**Kick-off: overhead manipulator for rotor blanks**

A start-up that builds electric drives needs a hand-guided pneumatic load-handling manipulator. It hangs from overhead track, carries a steel rotor blank and lets one person place it without lifting. The start-up's operators lift these blanks in pairs today. They want the first five machines in use within 16 weeks, then 60 a year.

**The work**
- Blanks weigh up to 80 kg and are 140 to 150 mm in diameter. They lie level, and each batch has one weight. Operators may grip up to 40 mm off the middle.
- Blank centres lie 450 to 1,100 mm above the floor. Lifting speed is 0.5 m/s.
- From one trolley position, it serves every point 800 to 1,600 mm out, all round. The blank must not swing or tilt when pushed, and must make a full turn about the vertical.
- Trolley travel is at least 1,100 mm, with at most 100 N of push.

**The bay**
- Two lines of enclosed 65 x 60 mm track hang at 800 mm centres, undersides 3,495 mm above the floor. We supply the track; there is room for 3.2 m. It may be 5 mm per metre out of level, and a parked machine must stay put.
- A duct runs at 3,900 mm. People walk under the machine, so away from the tool keep 1,900 mm clear.
- The hangers take 450 kg, including track and blank.
- There is no electricity. Compressed air is dry and oil-free, 6.5 to 8 bar, through an ISO 6150 B coupling. The room's air carries oil mist and fine chips.

**Safety**
- If the air fails, the blank stays up and gripped.
- Gripping and releasing need both hands, to ISO 13851 type IIIA. Release works only once the blank is supported.

**Making it**
Our partner is a small steel fabrication and machining shop. It has two welders and no budget for patterns or moulds. Works cost should stay under €12,000, gripper included.

## Design

## What the bay rules out

The blank must reach 1,600 mm sideways without swinging, under a duct, with air as the only power.

| Choice | Taken | Weighed against | Why the other loses |
|---|---|---|---|
| Carrying | parallelogram arm, rigid drop tube | rope balancer | the blank swings, and hangs under the track |
| | | mast sliding through the trolley | level with the 3,460 mm frame top when down, it rises 650 mm to 4,110 mm, into the duct |
| Reach | forearm on a vertical elbow | telescopic beam | long guides, open to chips |
| Lift cylinder | lying under the arm | standing under the arm | about 0.9 m long when extended, its foot ends near 2.0 m, and the turret needs a column to carry it |
| Structure | welded tube and plate | iron castings | patterns cost money and weeks that the brief doesn't give |

## One pressure for the whole lift

Two 1,100 mm links on pivots 120 mm apart keep the head level, so the blank's place on the forearm doesn't change the lifting effort. The cylinder's foot sits 300 mm below the upper pivot and its rod pushes almost parallel to the links. Its lever and the load's then shrink together: their ratio stays between 0.990 and 1.012 of nominal. One regulator setting balances the arm at every height.

I estimate the head, forearm and tool at 69 kg and the links at 31 kg, half of which counts. With the blank that is 165 kg x 9.81 x 1,100/300 = 5.9 kN, or about 5 bar on a 125 mm bore. At 6.5 bar the cylinder gives 8.0 kN. A 100 mm bore gives 5.1 kN and can't lift the load.

The 230 mm stroke swings the arm from -23.8 to +21.3 degrees. With a 1,200 mm drop tube, blank centres run from 385 to 1,228 mm.

## Folding close, reaching far

The elbow stands 100 mm ahead of the head pivots and the forearm is 720 mm long. At the bottom of the lift the reach is 1,100 x cos 23.8° + 820 = 1,827 mm. A 300 degree elbow swing folds the tool in to 680 mm with the arm level; 250 degrees would stop at 983 mm and miss the 800 mm point. Slewing is endless, so air passes through a rotary union on the axis.

## Overturning at the track

Straight out, the load and arm put about 2.9 kN m on the slew axis, mostly 120 kg at 1.92 m. That exceeds what the trolley's weight can hold down. The worst carriage carries about 2.9 kN and the opposite one is pulled up by 1.4 kN, so reaction rollers run under the track's roof. Carriages are rated 500 kg. With the arm across the track, one line bears 1.5 + 2.9/0.8 = 5.1 kN and the other is pushed up by 2.1 kN. Only the right rail guides, so uneven gauge can't jam the trolley.

The slew bearings are two 32014 taper rollers, centres 116 mm apart: 2.9 kN m / 0.116 m = 25 kN each.

## Where the steel works hardest

- **Forearm**, 69.85 x 63.5 x 3.5 mm tube: 0.9 kN m on the 7.3 cm³ left at the elbow holes gives about 125 MPa, ignoring the spindle welded in them. Each lift puts 80 kg x 9.81 x 0.72 m = 0.57 kN m of it on and off, about 77 MPa, so the fatigue life of these welds is to be worked out, with the number of lifts asked of the start-up.
- **Lower link**, closed tube: with the elbow at right angles the forearm twists the arm. If this link took all 0.9 kN m, shear would be about 30 MPa. The hose bundle runs inside.
- **Upper link**, folded channel: the cylinder bends it by 1.3 kN m, about 100 MPa with the pull added.
- **Arm pins**, 25 mm: the rear upper one carries about 16 kN. Half of that on a 23.5 mm lever gives about 120 MPa.
- **Swivel shaft**: in S355 its 39.4 mm relief would yield at 2.1 kN m, before the drop tube at 3.2 kN m. In 42CrMo4 the visible tube bends first, if the weld between them is sound: this steel must be preheated and cooled slowly, and the weld procedure proven.

## What holds each axis

The operator moves travel, slew, elbow and tool by hand. Spring-applied, air-released brakes park them. One caliper type, 1,500 N at the rim, serves three discs and the lift's sector.

| Axis | Needed | Given |
|---|---|---|
| Travel | 305 kg x 9.81 x 0.005 = 15 N | 250 N spring on rubber, about 125 N at friction 0.5 |
| Slew | 2.9 kN m x 0.005 = 15 N m | 1,500 N x 110.5 mm = 166 N m |
| Lift | 5.9 kN | 8.0 kN; trapped air holds it when stopped |
| Elbow | 5 N m | 87 N m |
| Tool | under 1 N m | 80 N m |
| Grip | 157 N m, if the pad took all the weight at 0.2 m | 3.27 kN x 70 mm = 229 N m |

A floating stop ring lets the tool turn 550 degrees before the hoses wind too far.

## A grip that needs no air

The fixed vee and the finger's pad both reach under the blank, so it isn't held by friction alone. The vee is 114 mm long, to keep an off-centre blank from tipping. A piloted check valve locks the grip cylinder.

## Pieces at sixty a year

| Pieces | Material | Process and what it asks |
|---|---|---|
| Frame, turret, head, lower link, forearm, drop tube | S355 | sawn or laser-cut, welded; seats bored after welding |
| Upper link, handle yoke | S235 | laser-cut, folded |
| Slew spindle, swivel shaft | 42CrMo4 | turned, ground; both seats in one chucking |
| Pins | 16MnCr5 | hardened, ground |
| Thrust washers | phosphor bronze | turned |
| Brake discs and sector | S355 | laser-cut, ground to 6 mm |
| Valve and control boxes | DC01 | laser-cut, folded |
| Fixed jaw, junction and button boxes | aluminium 6061-T6 | milled |
| Finger pad | acetal | turned, broached |

Carriages, cylinders, bearings, calipers, valves and fittings are bought.

## Air lines, building and service

A 12 mm hose feeds the lift. At 0.5 m/s the piston draws 136 mm/s x 123 cm² = 1.7 l/s, about 600 l/min of free air. A sensing valve and a blocking valve sit on the cylinder port, with an air fuse against hose rupture. A second fuse of the same type, on the valve box's lift outlet, shuts when the arm rises too fast. Six 4 mm signal lines run through the lower link, forearm and swivel to the controls.

The hub is stacked on the turret at the bench and bolted under the trolley. Links, head with forearm, cylinder, drop tube and gripper follow, and the trolley runs into its track last. Pins come out after one bolt and washer. Slew and elbow have grease nipples; the other rolling bearings are sealed.

## Check against the brief

Not yet in the model that follows: new hangers, hose chain, carriages, start delay, rod lock, and a holder for the elbow's hose loop. All six hold up its release.

| Target | Verdict |
|---|---|
| 80 kg | met on force: 8.0 kN against 5.9 kN; proof load to be tested |
| 0.5 m/s | to be tested |
| Centres 450 to 1,100 mm | met: 385 to 1,228 mm |
| 800 to 1,600 mm, all round | missed until the supply hose is led aside, as it hangs in the arm's swing; the arm itself reaches from 680 to 1,827 mm at the worst heights |
| No swing or tilt | to be tested |
| Full turn | met: 550 degrees |
| 140 to 150 mm blanks | met: 138 to 154 mm |
| Grip 40 mm off middle | to be tested; the vee reaches 57 mm each way |
| 1,100 mm travel in 3.2 m | met: 1,300 mm on 2.9 m of track |
| 100 N push | missed on estimate: at 2 % rolling drag about 60 N for the weight alone, but about 145 N with the arm straight out across the track, where the reaction rollers press too; it needs carriages that test at 1 % or less, 73 N plus 15 N for the slope, which leaves 12 N for the hose chain's drag, to be tested with the chain on; or else an air-driven wheel, with its own signal lines through a larger rotary union |
| Duct at 3,900 mm | met: the track's top, 3,555 mm, is highest; the hose chain, once laid out, must stay below the duct too |
| 1,900 mm headroom | missed at the coiled supply hose, which hangs down to floor level and must be led aside, in a hose chain beside the track and above the arm, then down to a coupling within reach from the floor, at a wall or column outside the arm's swing; hard parts clear 2,185 mm; elbow hose loop to be tested |
| 450 kg hung | missed with the arm out across the track: 5.1 kN is 520 kg on one line, before the track's own weight, so the bay needs rigid hangers, proven together with the structure above them for that and for the 2.1 kN upward, with the proof load on the arm. By weight alone, met on estimate: 261 + 80 = 341 kg; room remains if it comes out 40 kg heavy |
| Stays parked | met by calculation for travel, slew, elbow and tool, table above; not shown for the lift, which sinks if its trapped air leaks, until it has the rod lock |
| Air failure, two hands, supported release | to be tested as a circuit, with the rod lock and start delay in it; without them a leak or an early start can let a held blank sink |
| Air only, 6.5 to 8 bar, ISO 6150 B | met: no electric part, a plug to that standard, and a lift that needs about 5 bar |
| Oil mist and chips | to be tested |
| Five machines in 16 weeks, then 60 a year | not shown: delivery times and the two welders' hours per machine are to be worked out |
| €12,000 | not costed; stock sections, one caliper type and one pin for five joints serve it, but parts prices and shop hours must be added up before release |

Trade-offs I accept, save the hazards marked open:
- A new blank weight means resetting the loaded pressure. If that is forgotten, a lighter blank shoots up: the second air fuse shuts at about 0.65 m/s, where the throttled vent on the rod side alone would allow about 1 m/s. The rush of air after each grip would shut it too: 80 kg takes up to 2.8 l x 2.35 bar = 6.6 l of free air, which exceeds the fuse's 750 l/min if it flows in within 0.53 s. So a one-way throttle in the pilot port of the lift's pressure relay spreads the rise to loaded pressure over about 2 s, but doesn't slow the fall. Both settings are to be tested with the lightest blank and at full lifting speed, and so is how far the trapped air still lifts the blank. Open: if it still jumps, the preset regulator must give way to a circuit that weighs each blank. When a set-down is broken off halfway, the cylinder refills without that throttle, and the fuse may shut until the pressure has levelled: to be tested too.
- That throttle also delays the loaded pressure when air returns to an emptied reservoir: at the same rate, 5 bar takes 2 s x 5/2.35 = 4.3 s. If start is pressed sooner, the relay lets air out of the cylinder and a held blank sinks. So the operator must wait 10 s after the air is back; nothing in the circuit enforces it, and the wait is to be tested with 80 kg held. Open: a delay valve of at least 10 s must go in behind the minimum pressure valve.
- The lift caliper gives only 132 N m. It steadies the arm; air carries the load, which takes 5.9 kN x 0.3 m = 1.8 kN m. Open: a leak lets a held blank sink, so the cylinder needs a spring-applied rod lock for more than 5.9 kN.
- Each swivel spacer is ground to suit, and each jaw stays with its own two plates.
- With the elbow straight at the bottom of the lift, the hose loop lies against a cylinder bracket. Open: it can chafe there, and needs a holder to keep it off.

design.py (build123d, millimetres) builds the pieces and their assembly, and ends with product, the parts list, where each made piece names the folder of its shop programs. Its other words: bodies: what moves as one, the first standing still; joins: how the copies of a body hold; joints: a tree, each at 0 in the pose drawn; stops: copies that meet at the end of a range; loops: pins that close a linkage; followers: pushed along until they touch; cables: drawn only; order: each copy with the way it comes from, and how far; show: about six seconds of the product at work; stands: false if it is held, hung or bolted down; mounted: what a wall, door or bench holds; along: threaded on before the wire is fixed; pushed: stays until it is moved on; bends: pressed aside as the other moves; carries: the load of its use; yearly: how many are made in a year; spec: the ratings, loads, sizes and flows of such a product; drives: what moves each axis; tools: tool points with their payload; tolerances: datums, sizes and fits that matter, by piece. Part 1 of 5:

FILE: design.py
"""Pneumatic load balancer with a parallelogram arm, 80 kg, hung from a two-rail trolley."""
import math

from build123d import *


# ---------------------------------------------------------------- stock and threads
T1, T3, T4, T5, T6, T8, T10, T13, T16, T19 = 1.52, 3.04, 3.42, 4.76, 6.35, 7.94, 9.53, 12.7, 15.88, 19.05  # sheet and plate
THIN_WALL, MIDDLE_WALL, THICK_WALL = 2.5, 3.5, 5  # of tubes
CHEEK_T, BACK_T, LUG_T, YOKE_T, CHASSIS_T = T8, T8, T10, T10, T5
PITCH = {4: 0.7, 5: 0.8, 6: 1, 8: 1.25, 10: 1.5, 12: 1.75, 16: 2}  # metric coarse
CLEAR = {4: 4.5, 5: 5.5, 6: 6.6, 8: 9, 10: 11, 12: 13.5, 16: 17.5}  # clearance holes
G18, G12 = (9.73, 0.907), (20.96, 1.814)  # ISO 228 pipe threads: diameter, pitch
GLAND_THREAD, PANEL_THREAD = (20, 1.5), (22, 1)
THREAD_DEPTH = {4: 9, 5: 12, 6: 14, 8: 16, 10: 24}  # of blind holes
WELD_PLAY = 0.3  # of a round piece in the hole that it is welded into
SEAT_PRESS, RELIEF = {70: 0.03, 45: 0.025, 40: 0.018}, 0.6  # a lower bearing's seat on its shaft by the bore (m6), and the relief between two seats
SEAT_LIGHT = 0.01  # the upper seat (k5): the lower bearing, warmed to 80 C, drops over it, and the nut draws the upper one on to its preload
SLEW_PRESS, ELBOW_PRESS, SWIVEL_PRESS, NEEDLE_PRESS, DOWEL_PRESS = 0.045, 0.035, 0.012, 0.02, 0.02  # in their holes: P7 for the cups, M7 for the ball bearings, N6 for the needle bearings


def sin(degrees):
    return math.sin(math.radians(degrees))


def cos(degrees):
    return math.cos(math.radians(degrees))


def tan(degrees):
    return math.tan(math.radians(degrees))


def polar(radius, *angles):
    return [(radius * cos(a), radius * sin(a)) for a in angles]


def corners(x, y):
    return [(-x, -y), (x, -y), (x, y), (-x, y)]


# ---------------------------------------------------------------- axes
FRAME_Z = 3400  # underside of the trolley's side members over the floor
TRAVEL = (-1200, 100)  # along the rails
SLEW_ANGLE, LIFT_ANGLE, ELBOW_ANGLE, TOOL_ANGLE = 24, 7, 123, -184
ELBOW_SWING, TOOL_SWING, GRIP_OPEN, GRIP_SHUT = 300, 550, -8, 15.5
ARM, ELBOW_X, FOREARM = 1100, 100, 720  # pivot to pivot, head pivot to elbow, elbow to tool axis
PIVOT_DROP, PIVOT_GAP, CYLINDER_DROP = 588, 120, 180  # frame to lower pivot, lower to upper, lower to cylinder
RATED_KG, SUPPLY_BAR, MOST_BAR = 80, 6.5, 8  # the least supply, and the top of the filter regulator's range
LEAST_BAR = 5.5  # under this the machine stops; the loaded arm needs 5

# ---------------------------------------------------------------- rails and trolley
GAUGE, FRAME_LENGTH, FRAME_WIDTH = 800, 1450, 1000
RAIL_W, RAIL_H, RAIL_WALL, RAIL_SLOT, RAIL_Z = 65, 60, 3.6, 18, 95  # enclosed track
RAIL_BUFFER, RAIL_TAIL = 40, 10
CARRIAGE_Y, CARRIAGE_LENGTH, WHEEL_D, WHEELBASE, AXLE_D = 680, 140, 50, 84, 12
SIDE_TUBE, SIDE_PITCH = 60.325, 140
BOLT_SLEEVE, BOLT_SLEEVE_WALL, BOLT_SLEEVE_HOLE = 22.225, 4.2, 22.5
SIDE_LENGTH = FRAME_LENGTH - 2 * T4
SIDE_X = [s * GAUGE / 2 + k * SIDE_PITCH / 2 for s in (-1, 1) for k in (-1, 1)]
END_PLATE_W, END_PLATE_H, END_PLATE_LOW, END_HOLE_Z = 204, 79, -3, 52
BRIDGE_W, BRIDGE_L, BRIDGE_Y, BRIDGE_BOLT_Y = 200, 104, 664, 695
BRIDGE_SLOT = 10  # sets each carriage to the rails' gauge as hung
BRIDGE_TOP = SIDE_TUBE + T10
BEAM_H, BEAM_FLANGE, BEAM_Y, BEAM_BOLT_Y = 101.6, 50.8, 170, 198
SIDE_BOLT_Y = (-BRIDGE_BOLT_Y, -BEAM_BOLT_Y, BEAM_BOLT_Y, BRIDGE_BOLT_Y)
HUB_PLATE_W, HUB_PLATE_L, HUB_PLATE_BOLT_X = 380, 440, 140
HUB_BOLTS = polar(97.5, *range(0, 360, 60))
POST_W, POST_LOW, POST_TOP, POST_VALVE_Z, POST_BOLT_Z = 50, -95, 120, 85, (-25, -80)
SHELF_W, SHELF_L, SHELF_Y = 180, 70, -25
BRAKE_SIDE, BRAKE_LENGTH, BRAKE_ROD_OUT, BRAKE_HOLES = 47, 54, 7, corners(16.25, 16.25)  # ISO 21287, 32 x 10
BUFFER_D, BUFFER_H, BUFFER_STUD = 40, 30, 12
RAIL_ENDS = (TRAVEL[0] - CARRIAGE_Y - CARRIAGE_LENGTH / 2 - RAIL_BUFFER - RAIL_TAIL, TRAVEL[1] + CARRIAGE_Y + CARRIAGE_LENGTH / 2 + RAIL_BUFFER + RAIL_TAIL)
RAIL_STOP_Y = (RAIL_ENDS[0] + RAIL_TAIL + RAIL_BUFFER / 2, RAIL_ENDS[1] - RAIL_TAIL - RAIL_BUFFER / 2)
WHEEL_Z = RAIL_Z + RAIL_WALL + WHEEL_D / 2 - BRIDGE_TOP
BRAKE_GAP = RAIL_Z - BRAKE_LENGTH - BRAKE_ROD_OUT - BUFFER_H

# ---------------------------------------------------------------- slew
HUB_Z = -BEAM_H - T16
HUB_FLANGE_D, HUB_FLANGE_H, HUB_D, HUB_H = 230, 30, 146, 140
HUB_SPIGOT_D, HUB_SPIGOT_H, HUB_SHOULDER_D, HUB_SEATS = 140, 16, 100, (-20, -111)
HUB_NIPPLE_Z, NIPPLE_TAP = -70, 8  # between the bearings; the depth of its hole's thread
SLEW_BEARING, SLEW_SEAL, SLEW_NUT = (70, 110, 25, 19), (80, 100, 10), (70, 92, 12)  # 32014, DIN 3760, KM14
SEAL_RING_D, SEAL_RING_H, SEAL_RING_SPIGOT = 150, 31, 3
SEAL_RING_R, SEAL_RING_THREAD, ACCESS_D = 65, 20, 11  # its screws are driven through four holes in the turret's top
SEAL_RING_SCREWS, ACCESS_HOLES = (polar(SEAL_RING_R, *range(first, 360, 90)) for first in (45 + SLEW_ANGLE, 45))
SLEW_DISC_D, SLEW_PEGS = 235, polar(88, *range(0, 360, 30))  # the holes take stop pegs where the turn is to be limited
TURRET_TOP = 286  # over the lower pivot
DISC_T = 6  # the brake discs and the sector are ground flat on both faces
SLEW_DISC_Z = HUB_Z - HUB_H - SEAL_RING_H - DISC_T / 2 + PIVOT_DROP
SPINDLE_FLANGE_D, SPINDLE_FLANGE_H, SPINDLE_H, SPINDLE_BORE = 118, 16, 222, 42
SPINDLE_SHOULDER = HUB_Z + HUB_SEATS[1] - SLEW_BEARING[2] + PIVOT_DROP - TURRET_TOP
SPINDLE_NUT_Z = HUB_Z + HUB_SEATS[0] + SLEW_BEARING[2] + PIVOT_DROP - TURRET_TOP
SPINDLE_SCREWS = polar(50, *[22.5 + 45 * k for k in range(8)])
COLLAR_D, COLLAR_H, COLLAR_SCREW_Z, COLLAR_PIN_D, COLLAR_PINS = 120, 24, 17, 8, polar(49, 90, 270)
V_RING = (116, 7, 10.5, 1.5)  # VA-120, drawn free: bore (stretched on to the collar), height of its section, fitted width, how far its lip is pressed back
UNION_Z = SPINDLE_NUT_Z + SLEW_NUT[2] + COLLAR_H
UNION_D, UNION_LOW, UNION_TOP, UNION_EAR, UNION_EAR_H = 55, 16, 76, 42, 8
UNION_FLANGE, UNION_PILOT, UNION_SCREWS = (108, 6), (SPINDLE_BORE - 0.2, 12), polar(47, *range(30, 360, 90))  # diameter, height
STRAP_W, STRAP_RISER, STRAP_FOOT, STRAP_SCREWS, STRAP_NOSE, STRAP_R = 30, 85, 137, (104, 124), 25, 4
STRAP_SLOT, STRAP_LIFT = (20, 14), 2  # round the head of the screw in the union's torque arm; the gap over that arm
STRAP_RISE = TURRET_TOP - PIVOT_DROP + UNION_Z + UNION_TOP + STRAP_LIFT + BEAM_H

# ---------------------------------------------------------------- the caliper of all four disc brakes
CALIPER_W, CALIPER_REACH, CALIPER_BACK, CALIPER_JAW, CALIPER_LONG = 44, 14, 38, 13.5, 78
CALIPER_HOLES = [(24, -22), (24, -60)]  # out from the disc's rim, along its axis
CALIPER_SLOT, PAD_LIFT = 4, 0.8  # slots let it centre on the disc before its screws are tightened; each pad's gap when released

# ---------------------------------------------------------------- turret
TURRET_X, CHEEK_GAP, TURRET_FOOT, FOOT_CHAMFER = 80, 131, -242, 43
TURRET_W = CHEEK_GAP + 2 * CHEEK_T
TURRET_PINS = [(0, PIVOT_GAP), (0, 0), (0, -CYLINDER_DROP)]
BACK_W, BACK_LOW, BACK_TOP = 142, -195, 278
FRONT_X, FRONT_LOW = 68, 205
SUPPLY_HOLE, BUNDLE_HOLE, SIGNAL_HOLE = (-32, 203, 46), (-20, -40, 26), (-28, -152, 22)  # y, z, diameter
SECTOR_R, SECTOR_HUB, SECTOR_SPAN, SECTOR_SCREWS = 95, 36, (-120, -53), polar(52, -103, -68)
BRAKE_BAR = (-SECTOR_R - 10, -SECTOR_R - 38)
SLEW_LUG = [(0, 110), (0, 277), (40, 284, 6), (70, 284, 6), (70, 218, 20), (24, 110, 6)]  # back from the turret, up

# ---------------------------------------------------------------- pneumatic box
BOX_W, BOX_H, BOX_D, BOX_Z, SHEET_R = 280, 300, 116, -62, 1.5
DOOR_RIM, DOOR_PLAY = 16, 0.5
BOX_SCREWS = [(x, y) for x in (-50, 50) for y in (-76, 132)]
PANEL_W, PANEL_H, PILLAR_AT, PILLAR_D = 270, 288, (0, -12), 12.7
PANEL_Z = T1 + T5
PILLAR_H = BOX_D - PANEL_Z
EAR, HOSE_Z = 6, 30  # a valve's mounting ears, and the level of the 12 mm hoses over the valve plate
BUNDLE_AT, SIGNAL_AT = ((-y, z - BOX_Z) for y, z, _ in (BUNDLE_HOLE, SIGNAL_HOLE))
LOGIC_EARS = (38, 0)
VALVES = {  # places on the valve plate, and how far the two screws stand from each
    "Filter regulator": ([(-32, 85)], (20, 36)),
    "Non-return valve": ([(-105, 5)], (20, 0)),
    "Reservoir": ([(-58, -112)], (66, 20)),
    "Precision regulator": ([(-66, -48), (10, -48)], (30, 0)),
    "Selector valve": ([(88, 85)], LOGIC_EARS),
    "Brake manifold": ([(88, 112)], LOGIC_EARS),
    "Minimum pressure valve": ([(88, -130)], LOGIC_EARS),
    "Relay": ([(78, -35)], (22, -38)),
    "Set-down valve": ([(78, 42)], (26, -26)),
    "Tube connector": ([BUNDLE_AT], (28, 0)),
}
BOX_TOP_HOLES = {"supply": (40, PANEL_Z + HOSE_Z, 20), "slew brake": (0, 43, 10), "trolley brake": (56, 70, 10)}  # across, out, diameter
BOX_SIDE_HOLES = {"lift": (42, PANEL_Z + HOSE_Z, 20.5), "vent": (-42, PANEL_Z + HOSE_Z, 20.5)}  # up, out, diameter
SILENCER_AT = (40, 84)

# ---------------------------------------------------------------- parallelogram
PIN_D, PIN_PLAY, PIN_SHORT, PIN_LEAD = 25, 0.02, 0.2, 26
NEEDLE = (25, 32, 20)  # HK2520-2RS
BOSS_D, BOSS_L, THRUST_D, END_PLAY = 53, 120, 44, 0.25  # the end play is each side's, for welded cheeks
THRUST_T, THRUST_SPIGOT, THRUST_PRESS = (CHEEK_GAP - BOSS_L) / 2 - END_PLAY, 3, 0.04
WASHER_D = {"large": 66, "middle": 52, "small": 36}
UPPER_W, UPPER_H, UPPER_R, UPPER_WEB_END, UPPER_END = 108, 95, 4, 20, 42
LINK_W, LINK_H, LINK_TILT, LINK_DROP, LINK_FROM, LINK_TO = 63.5, 76.2, 4.5, 12, 60, 1000
LINK_VENT, LINK_VENT_D, LINK_HOSE_HOLE = 312, 12, (690, 36)
ROD_PIN, BRACKET_GAP = (932, -254), UPPER_W - 2 * T4 - 2 * T6  # from the upper pivot; the brackets are welded into the upper link, and the lower one passes between them
BRACKET_EYE, BRACKET_THROAT = 23, (920, -222, 12)  # the folded forearm swings into the throat when it squeezes its buffer at the top of the lift
BRACKET = [(888, 38, 6), (992, 38, 6), (958, -130, 100), BRACKET_THROAT, (ROD_PIN[0] + 10, ROD_PIN[1] + 20), (ROD_PIN[0] - 18, ROD_PIN[1] - 14), (888, -236, 40)]
ROOT_PLATE = [(-42, 42, 40), (245, 39, 6), (245, -24, 6), (80, -42, 40), (40, -70, 25), (-42, -70, 30)]
TIP_PLATE = [(865, 25, 6), (865, 87, 6), (990, 97, 20), (ARM + 36, 26, 30), (ARM + 36, -36, 32), (ARM - 10, -36, 20), (960, 25, 40)]
JUNCTION_X, JUNCTION_L, JUNCTION_W, JUNCTION_H = 721, 140, 63.5, 63.5
JUNCTION_WALL, JUNCTION_END, JUNCTION_FLOOR, JUNCTION_R = 7, 14, 7, 7
JUNCTION_SCREWS, JUNCTION_OUT, JUNCTION_VENT = [(-63, 0), (63, -18)], (10, 24), (28, 24)
QUICK_AT, QUICK_EARS = (-18, -13), (20, 0)  # the quick exhaust valve on its floor

# ---------------------------------------------------------------- balance cylinder, ISO 15552
BORE, STROKE, CAP, CAP_L, BARREL_D, ROD_D = 125, 230, 140, 52, 133, 32
CYLINDER_L, ROD_OUT, ROD_THREAD, CAP_SCREWS = 160 + STROKE, 65, (27, 2, 54), corners(55, 55)
EYE_D, EYE_W, BALL_D, BALL_W, EYE_REACH, EYE_THREAD = 60, 22, 42.86, 31, 94, (24, 2, 57)  # ISO 12240-4 rod end
EYE_SEAT, SPACER_D, JAM_24, JAM_27 = 58, 30, (24, 36, 12), (27, 41, 13.5)
CAP_BOSS = (60, 6, 40)  # ISO 15552 centring bosses: diameter, height at the rear and at the front
CLEVIS_BOSS_D, CLEVIS_BOSS_L, CLEVIS_FLANGE, CLEVIS_SPIGOT = 44, 70, (72, 7), 8
SWITCH_Z, SWITCH_EARS, SWITCH_RIB = 85, (20, 0), (16, 72)  # the bottom switch, and the width and height of the barrel's rib that bears it
SLEEVE_D, SLEEVE_L, TOMMY_D = 44, 141, 10
CYLINDER_START, FOOT_DROP = EYE_SEAT + CLEVIS_BOSS_L + T16, PIVOT_GAP + CYLINDER_DROP


def cylinder_line(lift):
    """From the turret's foot pin to the rod pin: forward, up."""
    x, z = ROD_PIN
    return x * cos(lift) - z * sin(lift), x * sin(lift) + z * cos(lift) + FOOT_DROP


def lift_at(length):
    """The arm's angle from level at which the cylinder's two pins are that far apart."""
    radius, dip = math.hypot(*ROD_PIN), math.atan2(-ROD_PIN[1], ROD_PIN[0])
    return round(math.degrees(math.asin((length**2 - radius**2 - FOOT_DROP**2) / (2 * radius * FOOT_DROP)) + dip), 2)


PIN_TO_PIN = math.hypot(*cylinder_line(LIFT_ANGLE))
CYLINDER_ANGLE = math.degrees(math.atan2(*cylinder_line(LIFT_ANGLE)[::-1]))
SLEEVE_Z = PIN_TO_PIN - EYE_SEAT - SLEEVE_L
PISTON_OUT = SLEEVE_Z - JAM_27[2] - CYLINDER_START - CYLINDER_L - ROD_OUT
LIFT_LEVER = FOOT_DROP * cos(CYLINDER_ANGLE)
LIFT_LOW, LIFT_HIGH = lift_at(PIN_TO_PIN - PISTON_OUT), lift_at(PIN_TO_PIN - PISTON_OUT + STROKE)  # the cylinder's cushioned ends are the stops

# ---------------------------------------------------------------- head, elbow and forearm
HEAD_REAR, HEAD_LOW, HEAD_TOP = -45, -38, 160
HEAD_RIB_REAR, HEAD_RIB_FRONT, HEAD_RIB_Z = 44, ELBOW_X - 4, (-32, 146)
ELBOW_D, ELBOW_LOW = 94, -52
ELBOW_BEARING, ELBOW_SEAL, ELBOW_NUT = (45, 75, 20, 15.5), (55, 75, 8), (45, 62, 12.3)  # 32009, DIN 3760, GUK9
ELBOW_SEATS, ELBOW_SHOULDER_D, ELBOW_CAP_H, ELBOW_BORE, ELBOW_PIN_TOP = (-22, 112), 68, 7, 18, 146
ELBOW_DISC_D, ELBOW_SCREW_R = 130, 42.25
ELBOW_SCREWS, ELBOW_NIPPLE_Z = polar(ELBOW_SCREW_R, -110, -70, 70, 110), 45  # a driver reaches the screws beside the forearm
FOREARM_W, FOREARM_H, FOREARM_TOP, FOREARM_TAIL, FOREARM_NOSE = 69.85, 63.5, -86, 46, 40
FOREARM_LOW = FOREARM_TOP - FOREARM_H
SOCKET_D, SOCKET_HOLE = 31.7, 32  # a conduit's threaded socket is welded in flush with the inside, so that the fitting's stem lines the hole
FOREARM_HOLES = {"conduit": (118, SOCKET_HOLE), "elbow brake": (62, 10), "swivel brake": (FOREARM - 100, 10)}  # along, diameter
BUFFER_AT, BUFFER_SQUEEZE = 150, 2  # along the forearm, and how far a hand's push squeezes it at the end of the swing; there is room for 13 in a blow
BLOCK_L, BLOCK_H, BUFFER_Z = 38.1, 44.45, FOREARM_TOP - FOREARM_H / 2
ELBOW_STOP = [(20, BUFFER_Z + BLOCK_H / 2), (20, -82, 6), (CHEEK_GAP / 2 + CHEEK_T, -62, 12), (CHEEK_GAP / 2 + CHEEK_T, 40, 4), (46, 40, 4), (46, -42, 10)]  # one half: across, up
ELBOW_LUG = [(FOREARM_W / 2, -94), (FOREARM_W / 2, -142), (80, -142, 10), (102, -128, 6), (102, -66, 6), (76, -66, 6), (55, -94, 6)]

# ---------------------------------------------------------------- tool swivel
STUB_D, STUB_H, STUB_BORE, SWIVEL_FLANGE_D, STUB_FLANGE_H, STUB_SPIGOT = 56, 50, 44, 110, 10, 3
STUB_HOLE, STUB_TOP = 50, STUB_H + FOREARM_H + 5  # the stub passes through the forearm and is welded to both walls
STUB_SHANK, STUB_SHANK_BORE, STUB_STEP, STUB_BORE_TOP = STUB_HOLE - WELD_PLAY, 40, STUB_H - 8, STUB_TOP - 6
STUB_WINDOW, STUB_WINDOW_Z = 25, STUB_H + FOREARM_H / 2  # deburred; it faces the elbow and lets the bundle into the bore
SWIVEL_D, SWIVEL_H, SWIVEL_FLANGE_H, SWIVEL_BOLTS = 80, 105, 26, polar(47, 60, 120, 240, 300)  # the screws stand beside the forearm
SWIVEL_BEARING, SWIVEL_NUT, SWIVEL_SEAT, SWIVEL_SHOULDER_D = (40, 68, 15), (40, 56, 12.3), -36, 62  # 7008-2RS, GUK8
SHAFT_TOP, SHAFT_NECK_D, SHAFT_HEAD_D, SHAFT_HEAD_H, SHAFT_BORE = -6, 48, 88, 16, 16
SHAFT_FILLET, SHAFT_SPIGOT = 0.8, 8  # under the lower bearing's corner; into the drop tube
SWIVEL_SPACER_L = SWIVEL_H + SWIVEL_SEAT - SWIVEL_BEARING[2]  # between the inner rings; ground to suit each housing and pair of bearings, so that the tight nut gives a light preload
SWIVEL_SPACER_PLAY, SWIVEL_SPACER_COLLAR = 0.2, (60, 6)  # on the shaft; the collar keeps it within 1 of the housing's axis until the shaft enters: diameter, height
SWIVEL_DISC_D, RING_ROOM = 120, 14
SHAFT_HEAD_Z = -SWIVEL_H - RING_ROOM - DISC_T
RING_D, STOP_RADII, STOP_ANGLE = 66, (34.5, 43), 30
PEG, PEG_R, PEG_OUT = (8, 24), 37.5, 6.5  # ISO 8734, hardened: the stop on the tool, which also keys the disc
SWIVEL_SCREWS, SHAFT_THREAD = polar(35, -90, 0, 90), 8
RING_LUG = 360 - TOOL_SWING / 2 - STOP_ANGLE / 2 - math.degrees(math.asin(PEG[0] / 2 / PEG_R))
RING_SWING = 360 - RING_LUG - STOP_ANGLE
SWIVEL_LUG_X = math.sqrt((SWIVEL_D / 2) ** 2 - (CALIPER_W / 2) ** 2)
SWIVEL_LUG = [(SWIVEL_LUG_X, -42), (96, -42, 6), (96, -112, 6), (70, -112, 6), (52, -80, 6), (SWIVEL_LUG_X, -80)]

# ---------------------------------------------------------------- drop tube, controls and handles
DROP_TUBE, DROP_L, DROP_HOLE = 57.15, 1200, -440
DROP_TOP = SHAFT_HEAD_Z - SHAFT_HEAD_H
ADAPTER, COUPLING_BOLTS, COUPLING_DOWEL, COUPLING_VENT = 114.3, corners(41, 41), (41, 0), 20
CONTROL_Z, CONTROL_W, CONTROL_H, CONTROL_D = -1102, 246, 128, 107
YOKE_GAP, YOKE_H, YOKE_EAR, YOKE_R, BAR_OUT = 270, 64, 116, 15, 86
YOKE_SCREWS = [(-108, 0), (108, 0)]
CHASSIS_W, CHASSIS_H, CHASSIS_Z = 234, 118, T1 + CHASSIS_T
COVER_SCREW_AT, GLAND_Z, BREATHER_X = (-15, 38), 52, -15
GLANDS_TOP, GLANDS_LOW = [-100], [-95, -17, 95]
SELECTOR_AT, INDICATOR_AT, START_AT, STOP_AT = (12, 6), (-100, 30), (-100, -2), (100, 62)  # three on the face; the stop button on top: across, out
LOGIC_PITCH, LOGIC_Y = 24, -14
LOGIC_X = {name: LOGIC_PITCH * (k - 3.5) for k, name in enumerate(("Shuttle valve", "Run valve", "Grip timer", "Impulse valve", "Release timer", "Release block", "Grip block", "Manifold"))}
BAR_D, BAR_SEAT, BAR_END, HANDLE_X, HANDLE_SLOPE = 25.4, 25.5, 284, 250, 38
CLAMP, CLAMP_LOW, CLAMP_TOP, HANDLE_RISE = 44.45, -22, 56, 34
HANDLE_D, HANDLE_SEAT, HANDLE_FROM, HANDLE_TO = 28.575, 28.7, -75, 182
BUTTON_BOX_FROM, BUTTON_BOX_L, BUTTON_BOX_W, BUTTON_BOX_H, BUTTON_BOX_TOP = 152, 140, 50.8, 57.15, 54
BUTTON_POCKET = (86, 26, 48, 7)  # length, width, depth, corner
BUTTON_Y, BUTTON_PITCH, BUTTON_PLATE_L, BUTTON_SCREWS = 232, 40, 120, corners(18, 53)
HANDLE_LOCK_Y, GRIP_Z, GRIP_D, GRIP_L = 167, 22, 32, 110

# ---------------------------------------------------------------- gripper
ADAPTER_H = 150
ADAPTER_HOLES = {"conduit": (0, -32), "open": (0, -140), "close": (-25, -136), "part": (25, -136)}  # across, up
ADAPTER_SLOT, ADAPTER_SLOT_Z = (60, 14), -100  # in the front face
HAND_HOLE, HAND_HOLE_Z, HAND_COVER, HAND_SCREWS = (72, 100, 10), -90, (92, 128), corners(38, 57)  # in the back face
SHANK_W, SHANK_L, SHANK_BOLT_X = 50.8, 90, (-32, 32)  # square bar
SHANK_TOP, SHANK_BOLT_Z = -T10 - ADAPTER_H + T6, -185  # it stands through the adapter's bottom and is welded on the inside, so the plates lie flat on it
GRIPPER_PLATE = [(-70, -170, 10), (70, -170, 10), (150, -178, 8), (150, -262, 10), (128, -292, 10), (46, -292, 10), (20, -278, 20), (-135, -282, 20), (-160, -310, 15), (-202, -310, 20), (-202, -210, 25), (-160, -192, 25)]
FINGER_AT, FINGER_LEVER, FINGER_TILT, FINGER_PIN, FINGER_BUSH = (-178, -288), 70, 15, 16, (16, 18, 12)
FINGER_L, FINGER_TANG, FINGER_NECK = 212, 24, [(21, 20), (14, 90), (12, 125)]  # the neck: half its width, and how far from the pivot
FINGER_SLOT, SLOT_LEAN = (69, 74), 11  # from the pivot; it leans to stand square to the push rod when the pad grips, so that the rod takes no side load
PAD_D, PAD_L, PAD_NECK, PAD_CONE, PAD_BELLY, PAD_NOSE = 62, 78, 34, 26, 56, (58, 10)
PAD_PLAY, PAD_PIN, PAD_PIN_AT = 0.3, (6, 50), 34  # on the tang; ISO 2338, and how far from the tip
PUSH_Z, PUSH_ROD_D, FORK_REACH, FORK_PIN = FINGER_AT[1] + FINGER_LEVER, 15.875, 48, 12
MOUNT_X, MOUNT_T, MOUNT_H, MOUNT_SCREW_Z, NOSE_THREAD = 150, 25.4, 70, (-26, 26), (36, 1.5)
GRIP_BORE, GRIP_STROKE, GRIP_CYLINDER_D, GRIP_CYLINDER_L, GRIP_NOSE, GRIP_ROD_OUT = 80, 30, 88, 88, 22, 40
GRIP_OUT = 10
PUSH_ROD_L = MOUNT_X - GRIP_ROD_OUT - FINGER_AT[0] - FORK_REACH
VEE_X, VEE_Z, VEE_ANGLE, VEE_FLANKS = 107, -434, 48, (78, 76)  # its apex, half its angle, the length of its lower and upper flank; with the pad it reaches under a round part of 138 to 154
JAW_W, JAW_BACK, JAW_LOW, JAW_SHOULDER = 114.3, 138, -501, -310  # the vee is long, so that a part picked off centre can't tip
VEE_TIP, VEE_TOP = ((VEE_X - flank * cos(VEE_ANGLE), VEE_Z + s * flank * sin(VEE_ANGLE)) for flank, s in zip(VEE_FLANKS, (-1, 1)))
JAW = [(50, -244, 6), (122, -244, 6), (122, -290, 20), (JAW_BACK, -325, 20), (JAW_BACK, -475, 15), (120, JAW_LOW, 15), (74, JAW_LOW, 10), (*VEE_TIP, 2), (VEE_X, VEE_Z, 20), (*VEE_TOP, 6), (64, -330, 40), (50, -290, 40)]
JAW_BOLTS, JAW_VALVE_THREAD = [(63, -257), (109, -279)], (16, 1.5)
JAW_DOWEL, JAW_DOWELS = (8, 60), [(64, -280), (108, -256)]  # ISO 2338; their holes are reamed through the jaw and both plates, bolted up as a marked set

# ---------------------------------------------------------------- fasteners, fittings and hoses
HEXAGON = {8: (13, 5.3, 6.8, 9.2), 10: (16, 6.4, 8.4, 11.4), 12: (18, 7.5, 10.8, 14.4), 16: (24, 10, 14.8, 19.6)}  # across flats; height of head, nut, nylon-insert nut
SOCKET = {4: (7, 3), 5: (8.5, 4), 6: (10, 5), 8: (13, 6), 10: (16, 8), 12: (18, 10)}  # ISO 4762 head, key
FASTENERS = {  # nuts have nylon inserts; screws in tapped holes are set with medium threadlocker, unless they come with a patch
    "Frame bolt": ("ISO4017", 12, 90), "Hub plate bolt": ("ISO4017", 12, 40), "Hub bolt": ("ISO4017", 12, 45), "Rail stop bolt": ("ISO4017", 12, 90),
    "Pin bolt": ("ISO4017", 10, 25), "Coupling bolt": ("ISO4017", 10, 20), "Gripper bolt": ("ISO4017", 10, 80), "Swivel bolt": ("ISO4762", 8, 20), "Post bolt": ("ISO4017", 8, 16),
    "Clevis screw": ("ISO4762", 12, 30), "Spindle screw": ("ISO4762", 10, 35), "Clamp screw": ("ISO4762", 10, 30), "Mount screw": ("ISO4762", 8, 20), "Cap screw M8": ("ISO4762", 8, 16),
    "Long screw M8": ("ISO4762", 8, 25), "Junction screw": ("ISO4762", 6, 70), "Long screw M6": ("ISO4762", 6, 55), "Handle screw": ("ISO4762", 5, 30), "Cap screw M6": ("ISO4762", 6, 16), "Short screw M6": ("ISO4762", 6, 12),
    "Valve screw": ("ISO4762", 4, 10), "Plate screw": ("ISO4762", 4, 12), "Cover screw": ("ISO7380", 4, 6),
    "Elbow disc screw": ("ISO10642", 5, 16), "Swivel disc screw": ("ISO10642", 5, 12), "Pillar screw": ("ISO10642", 6, 16),
    "Collar screw": ("ISO4026", 8, 25), "Blanking screw": ("ISO4026", 10, 8),
    "Carriage nut": ("ISO7040", 16), "Frame nut": ("ISO7040", 12), "Gripper nut": ("ISO7040", 10), "Lock nut M8": ("ISO7040", 8),
}
PATCHED = ("Pin bolt", "Coupling bolt", "Post bolt", "Mount screw", "Cap screw M8", "Short screw M6", "Cover screw")  # they clamp less than their diameter, and are bought with a locking patch
DOWEL, DOWEL_PLAY, FINGER_CLIP, FORK_CLIP = (8, 16), 0.2, (12, 23, 1.3), (9, 18.5, 1.1)  # ISO 2338; DIN 6799 groove, outside, thickness
GREASE_NIPPLE_D = 6  # thread, major diameter
GREASE_NIPPLE_DEEP = 5.5  # length of the thread
GREASE_NIPPLE_AF = 7  # hexagon, across flats
GREASE_NIPPLE_BODY = 3  # height of the hexagon
GREASE_NIPPLE_ANGLE = 0  # the head's lean from the thread's axis
GREASE_NIPPLE_Z = 3  # height at which the head's axis leaves the thread's
GREASE_NIPPLE_OUT = 0  # along the head's axis to its foot
GREASE_NIPPLE_HEAD = 6.5  # diameter of the head's bead, which the coupler grips
GLAND_NUT, FORK_W, PLUG_W, PLUG_L, PLUG_AT = (20, 24, 3), 24, 19, 56, (2050, -700)
MAIN_HOSE, BUNDLE, SMALL_HOSE, SIGNAL_HOSE, CONDUIT, SMALL_CONDUIT, COIL_HOSE, COIL_D = 12, 12, 6, 4, 22, 16, 12, 84
GROMMETS = {"Box grommet": (10, 7, T1), "Supply grommet": (20, 15, T1), "Plate grommet": (16, 12, T5), "Forearm grommet": (10, 7, MIDDLE_WALL)}  # hole, bore, wall

UP, DOWN = (Align.CENTER, Align.CENTER, Align.MIN), (Align.CENTER, Align.CENTER, Align.MAX)
X, Y, Z, LESS_X, LESS_Y, LESS_Z = (1, 0, 0), (0, 1, 0), (0, 0, 1), (-1, 0, 0), (0, -1, 0), (0, 0, -1)
FLIP, UPRIGHT, ACROSS = Rot(180, 0, 0), Rot(90, 0, 0), Location(Plane.YZ)


# ================================================================ sketches and features
def outline(points, plane=Plane.XY):
    """A polygon; a third number rounds that corner."""
    with BuildSketch(plane) as shape:
        turn = sum(a[0] * b[1] - b[0] * a[1] for a, b in zip(points, points[1:] + points[:1]))
        Polygon(*[p[:2] for p in (points if turn > 0 else points[::-1])], align=None)
        for x, y, radius in (p for p in points if len(p) == 3):
            fillet(shape.vertices().sort_by_distance((x, y, 0))[0], radius)
    return shape.sketch


def half_section(*points):
    """The section of a turned piece by diameter and height; a third number chamfers that corner."""
    spots, edge = [Vector(p[0] / 2, p[1]) for p in points], []
    for k, (spot, point) in enumerate(zip(spots, points)):
        ends = [spot + (other - spot).normalized() * point[2] for other in (spots[k - 1], spots[(k + 1) % len(spots)])] if len(point) == 3 else [spot]
        edge += [(end.X, end.Y) for end in ends]
    return outline(edge, Plane.XZ)


def journals(bearing, shoulder, nut, top):
    """A shaft from its shoulder up: a tight seat and a light one with a relief between them, then the nut's thread."""
    bore, wide = bearing[0], bearing[2]
    tight, light, thin = bore + SEAT_PRESS[bore], bore + SEAT_LIGHT, bore - RELIEF
    return [(tight, shoulder), (tight, shoulder + wide), (thin, shoulder + wide + 2), (thin, nut - wide - 2), (light, nut - wide), (light, nut - 4), (bore, nut - 3), (bore, top, 1)]


def box_section(width, height, wall):
    with BuildSketch() as shape:
        RectangleRounded(width, height, 2 * wall)
        RectangleRounded(width - 2 * wall, height - 2 * wall, wall, mode=Mode.SUBTRACT)
    return shape.sketch


def u_section(width, depth, sheet, radius, plane):
    """Sheet folded to a U, by its outside sizes."""
    out, inner = width / 2, width / 2 - sheet
    return outline([(-out, depth), (-out, 0, radius + sheet), (out, 0, radius + sheet), (out, depth), (inner, depth), (inner, sheet, radius), (-inner, sheet, radius), (-inner, depth)], plane)


def facing(point, way):
    """A place whose z points that way."""
    return Location(Plane(origin=point, z_dir=way))


def drill(places, diameter, depth=None):
    """Holes down from each place; without a depth, through all in both directions."""
    with Locations(*places):
        Cylinder(diameter / 2, depth or 4000, align=DOWN if depth else Align.CENTER, mode=Mode.SUBTRACT)


def tap(places, diameter, depth=None, pitch=None):
    """Blind threads, drilled three pitches deeper."""
    depth, pitch = depth or THREAD_DEPTH[diameter], pitch or PITCH[diameter]
    drill(places, diameter, depth)
    drill(places, round(diameter - pitch, 1), depth + 3 * pitch)


def countersink(points, size, top):
    with Locations(*[(x, y, top) for x, y in points]):
        CounterSinkHole(CLEAR[size] / 2, 1.12 * size, counter_sink_angle=90)


def grease_hole(place, wall):
    """The thread of a nipple, and its way in to the bearings."""
    drill([place], GREASE_NIPPLE_D, NIPPLE_TAP)
    drill([place], GREASE_NIPPLE_D - PITCH[GREASE_NIPPLE_D], wall + 1)


def level(points, z):
    return [(x, y, z) for x, y in points]


def hexagon(across, low, high):
    with BuildSketch(Plane.XY.offset(low)) as shape:
        RegularPolygon(across / 2, 6, major_radius=False)
    extrude(shape.sketch, high - low)


def push_in(ports):
    """Push-in tube sockets: each port is its mouth, the way out and the tube's diameter."""
    for mouth, way, tube in ports.values():
        with Locations(facing(mouth, way)):
            Cylinder(max(tube / 2 + 2.5, 0.82 * tube), 10, align=DOWN)
            Cylinder(tube / 2 + 0.1, 7, align=DOWN, mode=Mode.SUBTRACT)


def tray(width, height, depth):
    """A sheet with four sides folded up and the corners nearly closed."""
    bend = SHEET_R + T1
    extrude(u_section(width, depth, T1, SHEET_R, Plane.XZ), height / 2 - bend, both=True)
    extrude(u_section(height, depth, T1, SHEET_R, Plane.YZ), width / 2 - bend, both=True)
    with Locations(*[(s * (width - T1) / 2, 0, bend + T1) for s in (-1, 1)]):
        Box(T1, height - 2 * T1 - 0.6, depth - bend - T1, align=UP)
    with Locations(*[(0, s * (height - T1) / 2, bend + T1) for s in (-1, 1)]):
        Box(width - 2 * T1 - 0.6, T1, depth - bend - T1, align=UP)


# ================================================================ trolley
def make_side_tube():
    with BuildPart() as tube:
        extrude(box_section(SIDE_TUBE, SIDE_TUBE, THIN_WALL), SIDE_LENGTH / 2, both=True)
        drill([facing((0, 0, y), (0, 1, 0)) for y in SIDE_BOLT_Y], BOLT_SLEEVE_HOLE)
    return tube.part


def make_bolt_sleeve():  # welded in flush, so that the bolts can't crush the tube
    with BuildPart() as part:
        with BuildSketch():
            Circle(BOLT_SLEEVE / 2)
            Circle(BOLT_SLEEVE / 2 - BOLT_SLEEVE_WALL, mode=Mode.SUBTRACT)
        extrude(amount=SIDE_TUBE)
    return part.part


def make_end_plate():
    with BuildPart() as plate:
        with BuildSketch():
            with Locations((0, END_PLATE_LOW + END_PLATE_H / 2)):
                RectangleRounded(END_PLATE_W, END_PLATE_H, 4)
        extrude(amount=T4)
        drill([(0, END_HOLE_Z)], CLEAR[10])
    return plate.part


def make_hanger_bridge():
    with BuildPart() as plate:
        with BuildSketch():
            RectangleRounded(BRIDGE_W, BRIDGE_L, 8)
        extrude(amount=T10)
        drill([(s * SIDE_PITCH / 2, BRIDGE_BOLT_Y - BRIDGE_Y) for s in (-1, 1)], CLEAR[12])
        with BuildSketch():
            with Locations((0, CARRIAGE_Y - BRIDGE_Y)):
                SlotCenterToCenter(BRIDGE_SLOT, CLEAR[16])
        extrude(amount=T10, mode=Mode.SUBTRACT)
    return plate.part


def make_cross_beam():
    half = BEAM_H / 2
    with BuildPart() as beam:
        extrude(outline([(-half, 0), (half, 0), (half, BEAM_FLANGE), (half - T6, BEAM_FLANGE), (half - T6, T6), (T6 - half, T6), (T6 - half, BEAM_FLANGE), (-half, BEAM_FLANGE)]), FRAME_WIDTH / 2, both=True)
        drill([facing((half, BEAM_BOLT_Y - BEAM_Y, x), (1, 0, 0)) for x in SIDE_X], CLEAR[12], T6)
        drill([facing((-half, BEAM_BOLT_Y - BEAM_Y, s * HUB_PLATE_BOLT_X), (-1, 0, 0)) for s in (-1, 1)], CLEAR[12], T6)
        drill([facing((half + z, 0, 0), (0, -1, 0)) for z in POST_BOLT_Z], CLEAR[8], T6)
    return beam.part


def make_hub_plate():
    with BuildPart() as plate:
        with BuildSketch():
            RectangleRounded(HUB_PLATE_W, HUB_PLATE_L, 10)
            Circle(HUB_SPIGOT_D / 2 + 0.25, mode=Mode.SUBTRACT)
        extrude(amount=T16)
        drill(corners(HUB_PLATE_BOLT_X, BEAM_BOLT_Y), CLEAR[12])
        drill(HUB_BOLTS, 12)
        drill([(0, y) for y in STRAP_SCREWS], 8)
    return plate.part


def make_supply_post():
    with BuildPart() as post:
        extrude(outline([(-POST_W / 2, POST_LOW, 4), (POST_W / 2, POST_LOW, 4), (POST_W / 2, POST_TOP, 8), (-POST_W / 2, POST_TOP, 8)]), T10)
        drill([(0, z) for z in POST_BOLT_Z], 8)
        drill([(0, POST_VALVE_Z)], G12[0])
    return post.part


def make_brake_shelf():
    with BuildPart() as shelf:
        with BuildSketch():
            RectangleRounded(SHELF_W, SHELF_L, 6)
        extrude(amount=T6)
        drill(BRAKE_HOLES, CLEAR[6])
    return shelf.part


def make_union_strap():  # its slot keeps the union's body from turning, and lets it float with the spindle
    out, riser, high = STRAP_R + T3, STRAP_RISER, STRAP_RISE
    with BuildPart() as strap:
        extrude(outline([(STRAP_FOOT, 0), (STRAP_FOOT, T3), (riser + T3, T3, STRAP_R), (riser + T3, high + T3, out), (STRAP_NOSE, high + T3), (STRAP_NOSE, high), (riser, high, STRAP_R), (riser, 0, out)], Plane.XZ), STRAP_W / 2, both=True)
        drill([(x, 0) for x in STRAP_SCREWS], CLEAR[8])
        with BuildSketch(Plane.XY.offset(high)):
            with Locations((UNION_EAR, 0)):
                SlotOverall(*STRAP_SLOT)
        extrude(amount=T3, mode=Mode.SUBTRACT)
    return strap.part


# ================================================================ slew
def make_slew_housing():
    seat = SLEW_BEARING[1] - SLEW_PRESS
    with BuildPart() as housing:
        revolve(half_section((seat, HUB_SPIGOT_H, 1), (HUB_SPIGOT_D, HUB_SPIGOT_H, 1), (HUB_SPIGOT_D, 0), (HUB_FLANGE_D, 0, 1), (HUB_FLANGE_D, -HUB_FLANGE_H, 1), (HUB_D, -HUB_FLANGE_H, 4), (HUB_D, -HUB_H, 1),
                             (seat, -HUB_H, 1), (seat, HUB_SEATS[1]), (HUB_SHOULDER_D, HUB_SEATS[1]), (HUB_SHOULDER_D, HUB_SEATS[0]), (seat, HUB_SEATS[0])), Axis.Z)
        drill(level(HUB_BOLTS, 0), CLEAR[12], HUB_FLANGE_H)
        tap([Pos(x, y, -HUB_H) * FLIP for x, y in SEAL_RING_SCREWS], 6, SEAL_RING_THREAD)
        grease_hole(facing((0, HUB_D / 2, HUB_NIPPLE_Z), Y), (HUB_D - HUB_SHOULDER_D) / 2)
    return housing.part


def make_seal_ring():
    shaft, seat, wide = SLEW_SEAL
    spigot = SLEW_BEARING[1] - 0.1
    with BuildPart() as ring:
        revolve(half_section((shaft + 4, 0, 0.5), (SEAL_RING_D, 0, 1), (SEAL_RING_D, SEAL_RING_H, 1), (spigot, SEAL_RING_H), (spigot, SEAL_RING_H + SEAL_RING_SPIGOT, 0.5),
                             (seat, SEAL_RING_H + SEAL_RING_SPIGOT, 1), (seat, SEAL_RING_H - wide - 2), (shaft + 4, SEAL_RING_H - wide - 2)), Axis.Z)
        drill(SEAL_RING_SCREWS, CLEAR[6])
    return ring.part


def make_slew_disc():
    with BuildPart() as disc:
        Cylinder(SLEW_DISC_D / 2, DISC_T, align=UP)
        drill([(0, 0)], SLEW_BEARING[1])
        drill(SLEW_PEGS, CLEAR[8])
        drill(SEAL_RING_SCREWS, CLEAR[6])
    return disc.part


def make_slew_spindle():
    low, seal = -T19 - SPINDLE_FLANGE_H, SLEW_SEAL[0]
    with BuildPart() as spindle:
        revolve(half_section((SPINDLE_BORE, low, 2), (SPINDLE_FLANGE_D, low, 1), (SPINDLE_FLANGE_D, -T19, 0.5), (seal, -T19), (seal, SPINDLE_SHOULDER, 1), *journals(SLEW_BEARING, SPINDLE_SHOULDER, SPINDLE_NUT_Z, SPINDLE_H), (SPINDLE_BORE, SPINDLE_H)), Axis.Z)
        drill(level(SPINDLE_SCREWS, -T19), CLEAR[10], SPINDLE_FLANGE_H)
    return spindle.part


def make_catch_collar():  # locks the nut, bears the V-ring and the union, and would land on the housing if a bearing broke
    with BuildPart() as collar:
        revolve(half_section((SLEW_NUT[0], 0), (COLLAR_D, 0, 1), (COLLAR_D, COLLAR_H, 1), (SLEW_NUT[0], COLLAR_H)), Axis.Z)
        drill(COLLAR_PINS, COLLAR_PIN_D)
        drill([facing((COLLAR_D / 2, 0, COLLAR_SCREW_Z), (1, 0, 0))], 8, COLLAR_D / 2)
        tap(level(UNION_SCREWS, COLLAR_H), 6)
    return collar.part


# ================================================================ turret
def pin_holes(places, thick):
    """Reamed in line, each with a lead-in on the side that the pin comes from."""
    with Locations(*level(places, thick)):
        CounterSinkHole(PIN_D / 2, PIN_LEAD / 2, counter_sink_angle=90)


def make_turret_cheek():
    top = TURRET_TOP - T19
    with BuildPart() as cheek:
        extrude(outline([(-TURRET_X, top), (-TURRET_X, TURRET_FOOT + FOOT_CHAMFER, 10), (FOOT_CHAMFER - TURRET_X, TURRET_FOOT, 20), (TURRET_X, TURRET_FOOT, 12), (TURRET_X, top)]), CHEEK_T)
        pin_holes(TURRET_PINS, CHEEK_T)
    return cheek.part


def make_turret_top():
    with BuildPart() as top:
        Box(2 * TURRET_X, TURRET_W, T19, align=UP)
        drill([(0, 0)], SLEW_SEAL[0] + 0.4)
        drill(SPINDLE_SCREWS, 10)
        drill(ACCESS_HOLES, ACCESS_D)
    return top.part


def make_turret_back():
    with BuildPart() as back:
        extrude(outline([(-BACK_W / 2, BACK_LOW, 4), (BACK_W / 2, BACK_LOW, 4), (BACK_W / 2, BACK_TOP, 4), (-BACK_W / 2, BACK_TOP, 4)]), BACK_T)
        for y, z, diameter in (SUPPLY_HOLE, BUNDLE_HOLE, SIGNAL_HOLE):
            drill([(y, z)], diameter)
        drill([(x, y + BOX_Z) for x, y in BOX_SCREWS], 8)
    return back.part


def make_turret_front():
    with BuildPart() as front:
        extrude(outline([(-CHEEK_GAP / 2, FRONT_LOW), (CHEEK_GAP / 2, FRONT_LOW), (CHEEK_GAP / 2, TURRET_TOP - T19), (-CHEEK_GAP / 2, TURRET_TOP - T19)]), T6)
    return front.part


SECTOR_Y = LINK_W / 2 - DISC_T / 2
LUG_HOLES = {  # where each caliper's two screws go
    "slew": [(SLEW_DISC_D / 2 + out - TURRET_X - BACK_T, SLEW_DISC_Z + z) for out, z in CALIPER_HOLES],
    "lift": [(SECTOR_Y + z, -SECTOR_R - out) for out, z in CALIPER_HOLES],
    "elbow": [(ELBOW_DISC_D / 2 + out, ELBOW_LOW - DISC_T / 2 + z) for out, z in CALIPER_HOLES],
    "swivel": [(SWIVEL_DISC_D / 2 + out, SHAFT_HEAD_Z + DISC_T / 2 - z) for out, z in CALIPER_HOLES],
}


def caliper_lug(shape, brake):
    with BuildPart() as lug:
        extrude(outline(shape), LUG_T)
        drill(LUG_HOLES[brake], 6)
    return lug.part


def make_slew_brake_lug():
    return caliper_lug(SLEW_LUG, "slew")


def make_lift_brake_bar():
    return caliper_lug([(-CHEEK_GAP / 2, BRAKE_BAR[0]), (CHEEK_GAP / 2, BRAKE_BAR[0]), (CHEEK_GAP / 2, BRAKE_BAR[1]), (-CHEEK_GAP / 2, BRAKE_BAR[1])], "lift")


# ================================================================ pneumatic box
VALVE_SCREWS = [(x + s * dx, y + s * dy) for places, (dx, dy) in VALVES.values() for x, y in places for s in (-1, 1)]


def make_pneumatic_box():
    with BuildPart() as box:
        tray(BOX_W, BOX_H, BOX_D)
        drill(level(BOX_SCREWS, T1), CLEAR[8], T1)
        drill(level([BUNDLE_AT], T1), BUNDLE_HOLE[2], T1)
        drill(level([SIGNAL_AT], T1), SIGNAL_HOLE[2], T1)
        for x, z, diameter in BOX_TOP_HOLES.values():
            drill([facing((x, BOX_H / 2, z), (0, 1, 0))], diameter, T1)
        for y, z, diameter in BOX_SIDE_HOLES.values():
            drill([facing((BOX_W / 2, y, z), (1, 0, 0))], diameter, T1)
        drill([facing((SILENCER_AT[0], -BOX_H / 2, SILENCER_AT[1]), (0, -1, 0))], GLAND_THREAD[0] + 0.5, T1)
    return box.part


DOOR_W, DOOR_H = BOX_W + 2 * (T1 + DOOR_PLAY), BOX_H + 2 * (T1 + DOOR_PLAY)
DOOR_LIFT = 1  # the box's rim stays clear of the door's bends


def make_box_door():
    with BuildPart() as door:
        tray(DOOR_W, DOOR_H, DOOR_RIM)
        drill([PILLAR_AT], CLEAR[6])
    return door.part


def make_valve_plate():
    with BuildPart() as plate:
        with BuildSketch():
            RectangleRounded(PANEL_W, PANEL_H, 8)
        extrude(amount=T5)
        drill(BOX_SCREWS, CLEAR[8])
        drill([BUNDLE_AT], BUNDLE_HOLE[2] - 4)
        drill([SIGNAL_AT], GROMMETS["Plate grommet"][0])
        drill(VALVE_SCREWS, 4)
        with Locations(Pos(*PILLAR_AT, 0) * FLIP):
            CounterSinkHole(CLEAR[6] / 2, 1.12 * 6, counter_sink_angle=90)
    return plate.part

def pillar(top):
    with BuildPart() as part:
        Cylinder(PILLAR_D / 2, top, align=UP)
        tap([(0, 0, top), FLIP], 6)
    return part.part


def make_door_pillar():
    return pillar(PILLAR_H + DOOR_LIFT)


# ================================================================ parallelogram
def upper_leg():
    """The side of the upper link, about its two pivots."""
    top, knee, low = UPPER_H / 2, UPPER_H / 2 - UPPER_R - T4 - 3, -UPPER_H / 2
    end = [(UPPER_WEB_END, top), (UPPER_WEB_END, knee), (UPPER_END, knee - 14, 12), (UPPER_END, low, 36)]
    return [(ARM + p[0], *p[1:]) for p in end] + [(-p[0], *p[1:]) for p in end[::-1]]


def make_upper_link():
    with BuildPart() as link:
        extrude(u_section(UPPER_W, UPPER_H, T4, UPPER_R, Plane(origin=(-UPPER_END, 0, UPPER_H / 2), x_dir=(0, -1, 0), z_dir=(1, 0, 0))), ARM + 2 * UPPER_END)
        extrude(outline(upper_leg(), Plane.XZ), UPPER_W, both=True, mode=Mode.INTERSECT)
        drill([facing((x, 0, 0), (0, 1, 0)) for x in (0, ARM)], BOSS_D + WELD_PLAY)
    return link.part


def make_link_boss():
    return sleeve(BOSS_D, NEEDLE[1] - NEEDLE_PRESS, BOSS_L, 0.8)


def make_cylinder_bracket():
    with BuildPart() as plate:
        with BuildSketch():
            add(outline(BRACKET))
            with Locations(ROD_PIN):
                Circle(BRACKET_EYE)
        extrude(amount=T6)
        pin_holes([ROD_PIN], T6)
    return plate.part


def make_lower_link_tube():
    with BuildPart() as tube:
        extrude(Pos(0, 0, LINK_FROM) * box_section(LINK_W, LINK_H, MIDDLE_WALL), LINK_TO - LINK_FROM)
        drill([facing((0, 0, LINK_VENT), (1, 0, 0))], LINK_VENT_D)
        drill([facing((0, -LINK_H / 2, LINK_HOSE_HOLE[0]), (0, -1, 0))], LINK_HOSE_HOLE[1], MIDDLE_WALL)
    return tube.part


def tube_cap(width, height, wall):
    """It covers half the tube's wall, and leaves a corner for the weld."""
    with BuildPart() as cap:
        with BuildSketch():
            RectangleRounded(width - wall, height - wall, 1.5 * wall)
        extrude(amount=T3)
    return cap.part


def make_link_cap():
    return tube_cap(LINK_W, LINK_H, MIDDLE_WALL)


def make_root_plate():
    with BuildPart() as plate:
        extrude(outline(ROOT_PLATE), T8)
        drill([(0, 0)], BOSS_D + WELD_PLAY)
        drill(SECTOR_SCREWS, CLEAR[8])
    return plate.part


def make_tip_plate():
    with BuildPart() as plate:
        extrude(outline(TIP_PLATE), T8)
        drill([(ARM, 0)], BOSS_D + WELD_PLAY)
    return plate.part


def make_junction_pad():  # gives the box's screws a full thread
    with BuildPart() as pad:
        Box(JUNCTION_L, JUNCTION_W, T8, align=UP)
        drill([(LINK_HOSE_HOLE[0] - JUNCTION_X, 0)], LINK_HOSE_HOLE[1])
        drill(JUNCTION_SCREWS, 6)
    return pad.part


def make_brake_sector():
    with BuildPart() as sector:
        with BuildSketch() as shape:
            Circle(SECTOR_R)
            Circle(SECTOR_HUB, mode=Mode.SUBTRACT)
            Polygon((0, 0), *polar(2 * SECTOR_R, *SECTOR_SPAN), align=None, mode=Mode.INTERSECT)
            fillet(shape.vertices(), 3)
        extrude(amount=DISC_T)
        drill(SECTOR_SCREWS, CLEAR[8])
    return sector.part


QUICK_SCREWS = [(QUICK_AT[0] + s * QUICK_EARS[0], QUICK_AT[1]) for s in (-1, 1)]


def make_junction_box():
    with BuildPart() as box:
        Box(JUNCTION_L, JUNCTION_W, JUNCTION_H, align=UP)
        with BuildSketch(Plane.XY.offset(JUNCTION_FLOOR)):
            RectangleRounded(JUNCTION_L - 2 * JUNCTION_END, JUNCTION_W - 2 * JUNCTION_WALL, JUNCTION_R)
        extrude(amount=JUNCTION_H, mode=Mode.SUBTRACT)
        drill(JUNCTION_SCREWS, CLEAR[6])
        drill([facing((JUNCTION_L / 2, *JUNCTION_OUT), (1, 0, 0))], GLAND_THREAD[0], JUNCTION_END + JUNCTION_R)
        drill([facing((JUNCTION_VENT[0], -JUNCTION_W / 2, JUNCTION_VENT[1]), (0, -1, 0))], G12[0], JUNCTION_WALL)
        drill(QUICK_SCREWS, 4)
    return box.part


def pin(length):
    """Case-hardened and ground; a little shorter than the cheeks are wide, so that the end washers clamp them."""
    half = (length - PIN_SHORT) / 2
    with BuildPart() as part:
        revolve(half_section((0, -half), (PIN_D - PIN_PLAY, -half, 1), (PIN_D - PIN_PLAY, half, 1), (0, half)), Axis.Z)
        tap([(0, 0, half), Pos(0, 0, -half) * FLIP], 10)
    return part.part


def make_pivot_pin():
    return pin(TURRET_W)


def make_rod_pin():
    return pin(BRACKET_GAP + 2 * T6)


def sleeve(outside, bore, length, edge=0.5):
    with BuildPart() as part:
        revolve(half_section((bore, 0, edge), (outside, 0, edge), (outside, length, edge), (bore, length, edge)), Axis.Z)
    return part.part


def make_thrust_washer():  # its spigot is pressed into the boss, so that it goes between the cheeks with the link
    bore, spigot, top = PIN_D + 0.5, NEEDLE[1] - NEEDLE_PRESS + THRUST_PRESS, THRUST_T + THRUST_SPIGOT
    with BuildPart() as washer:
        revolve(half_section((bore, 0, 0.5), (THRUST_D, 0, 0.5), (THRUST_D, THRUST_T, 0.5), (spigot, THRUST_T), (spigot, top, 0.5), (bore, top, 0.5)), Axis.Z)
    return washer.part


def make_foot_spacer():
    return sleeve(SPACER_D, PIN_D + 0.1, (CHEEK_GAP - BALL_W - PIN_SHORT) / 2, 0.3)


def make_rod_spacer():
    return sleeve(SPACER_D, PIN_D + 0.1, (BRACKET_GAP - BALL_W - PIN_SHORT) / 2, 0.3)


def end_washer(size):
    with BuildPart() as washer:
        Cylinder(WASHER_D[size] / 2, T5, align=UP)
        drill([(0, 0)], CLEAR[10])
    return washer.part


def make_large_end_washer():
    return end_washer("large")


def make_middle_end_washer():
    return end_washer("middle")


def make_small_end_washer():
    return end_washer("small")


# ================================================================ cylinder mounts
def make_clevis_plate():
    with BuildPart() as plate:
        with BuildSketch():
            RectangleRounded(CAP, CAP, 14)
        extrude(amount=T16)
        drill([(0, 0)], CAP_BOSS[0] + WELD_PLAY)  # takes the cylinder's rear boss from one side and the clevis boss from the other
        drill(CAP_SCREWS, CLEAR[12])
    return plate.part


EYE_DEPTH, ROD_DEPTH = EYE_REACH - EYE_SEAT + 4, ROD_THREAD[2] - JAM_27[2] + 3.5
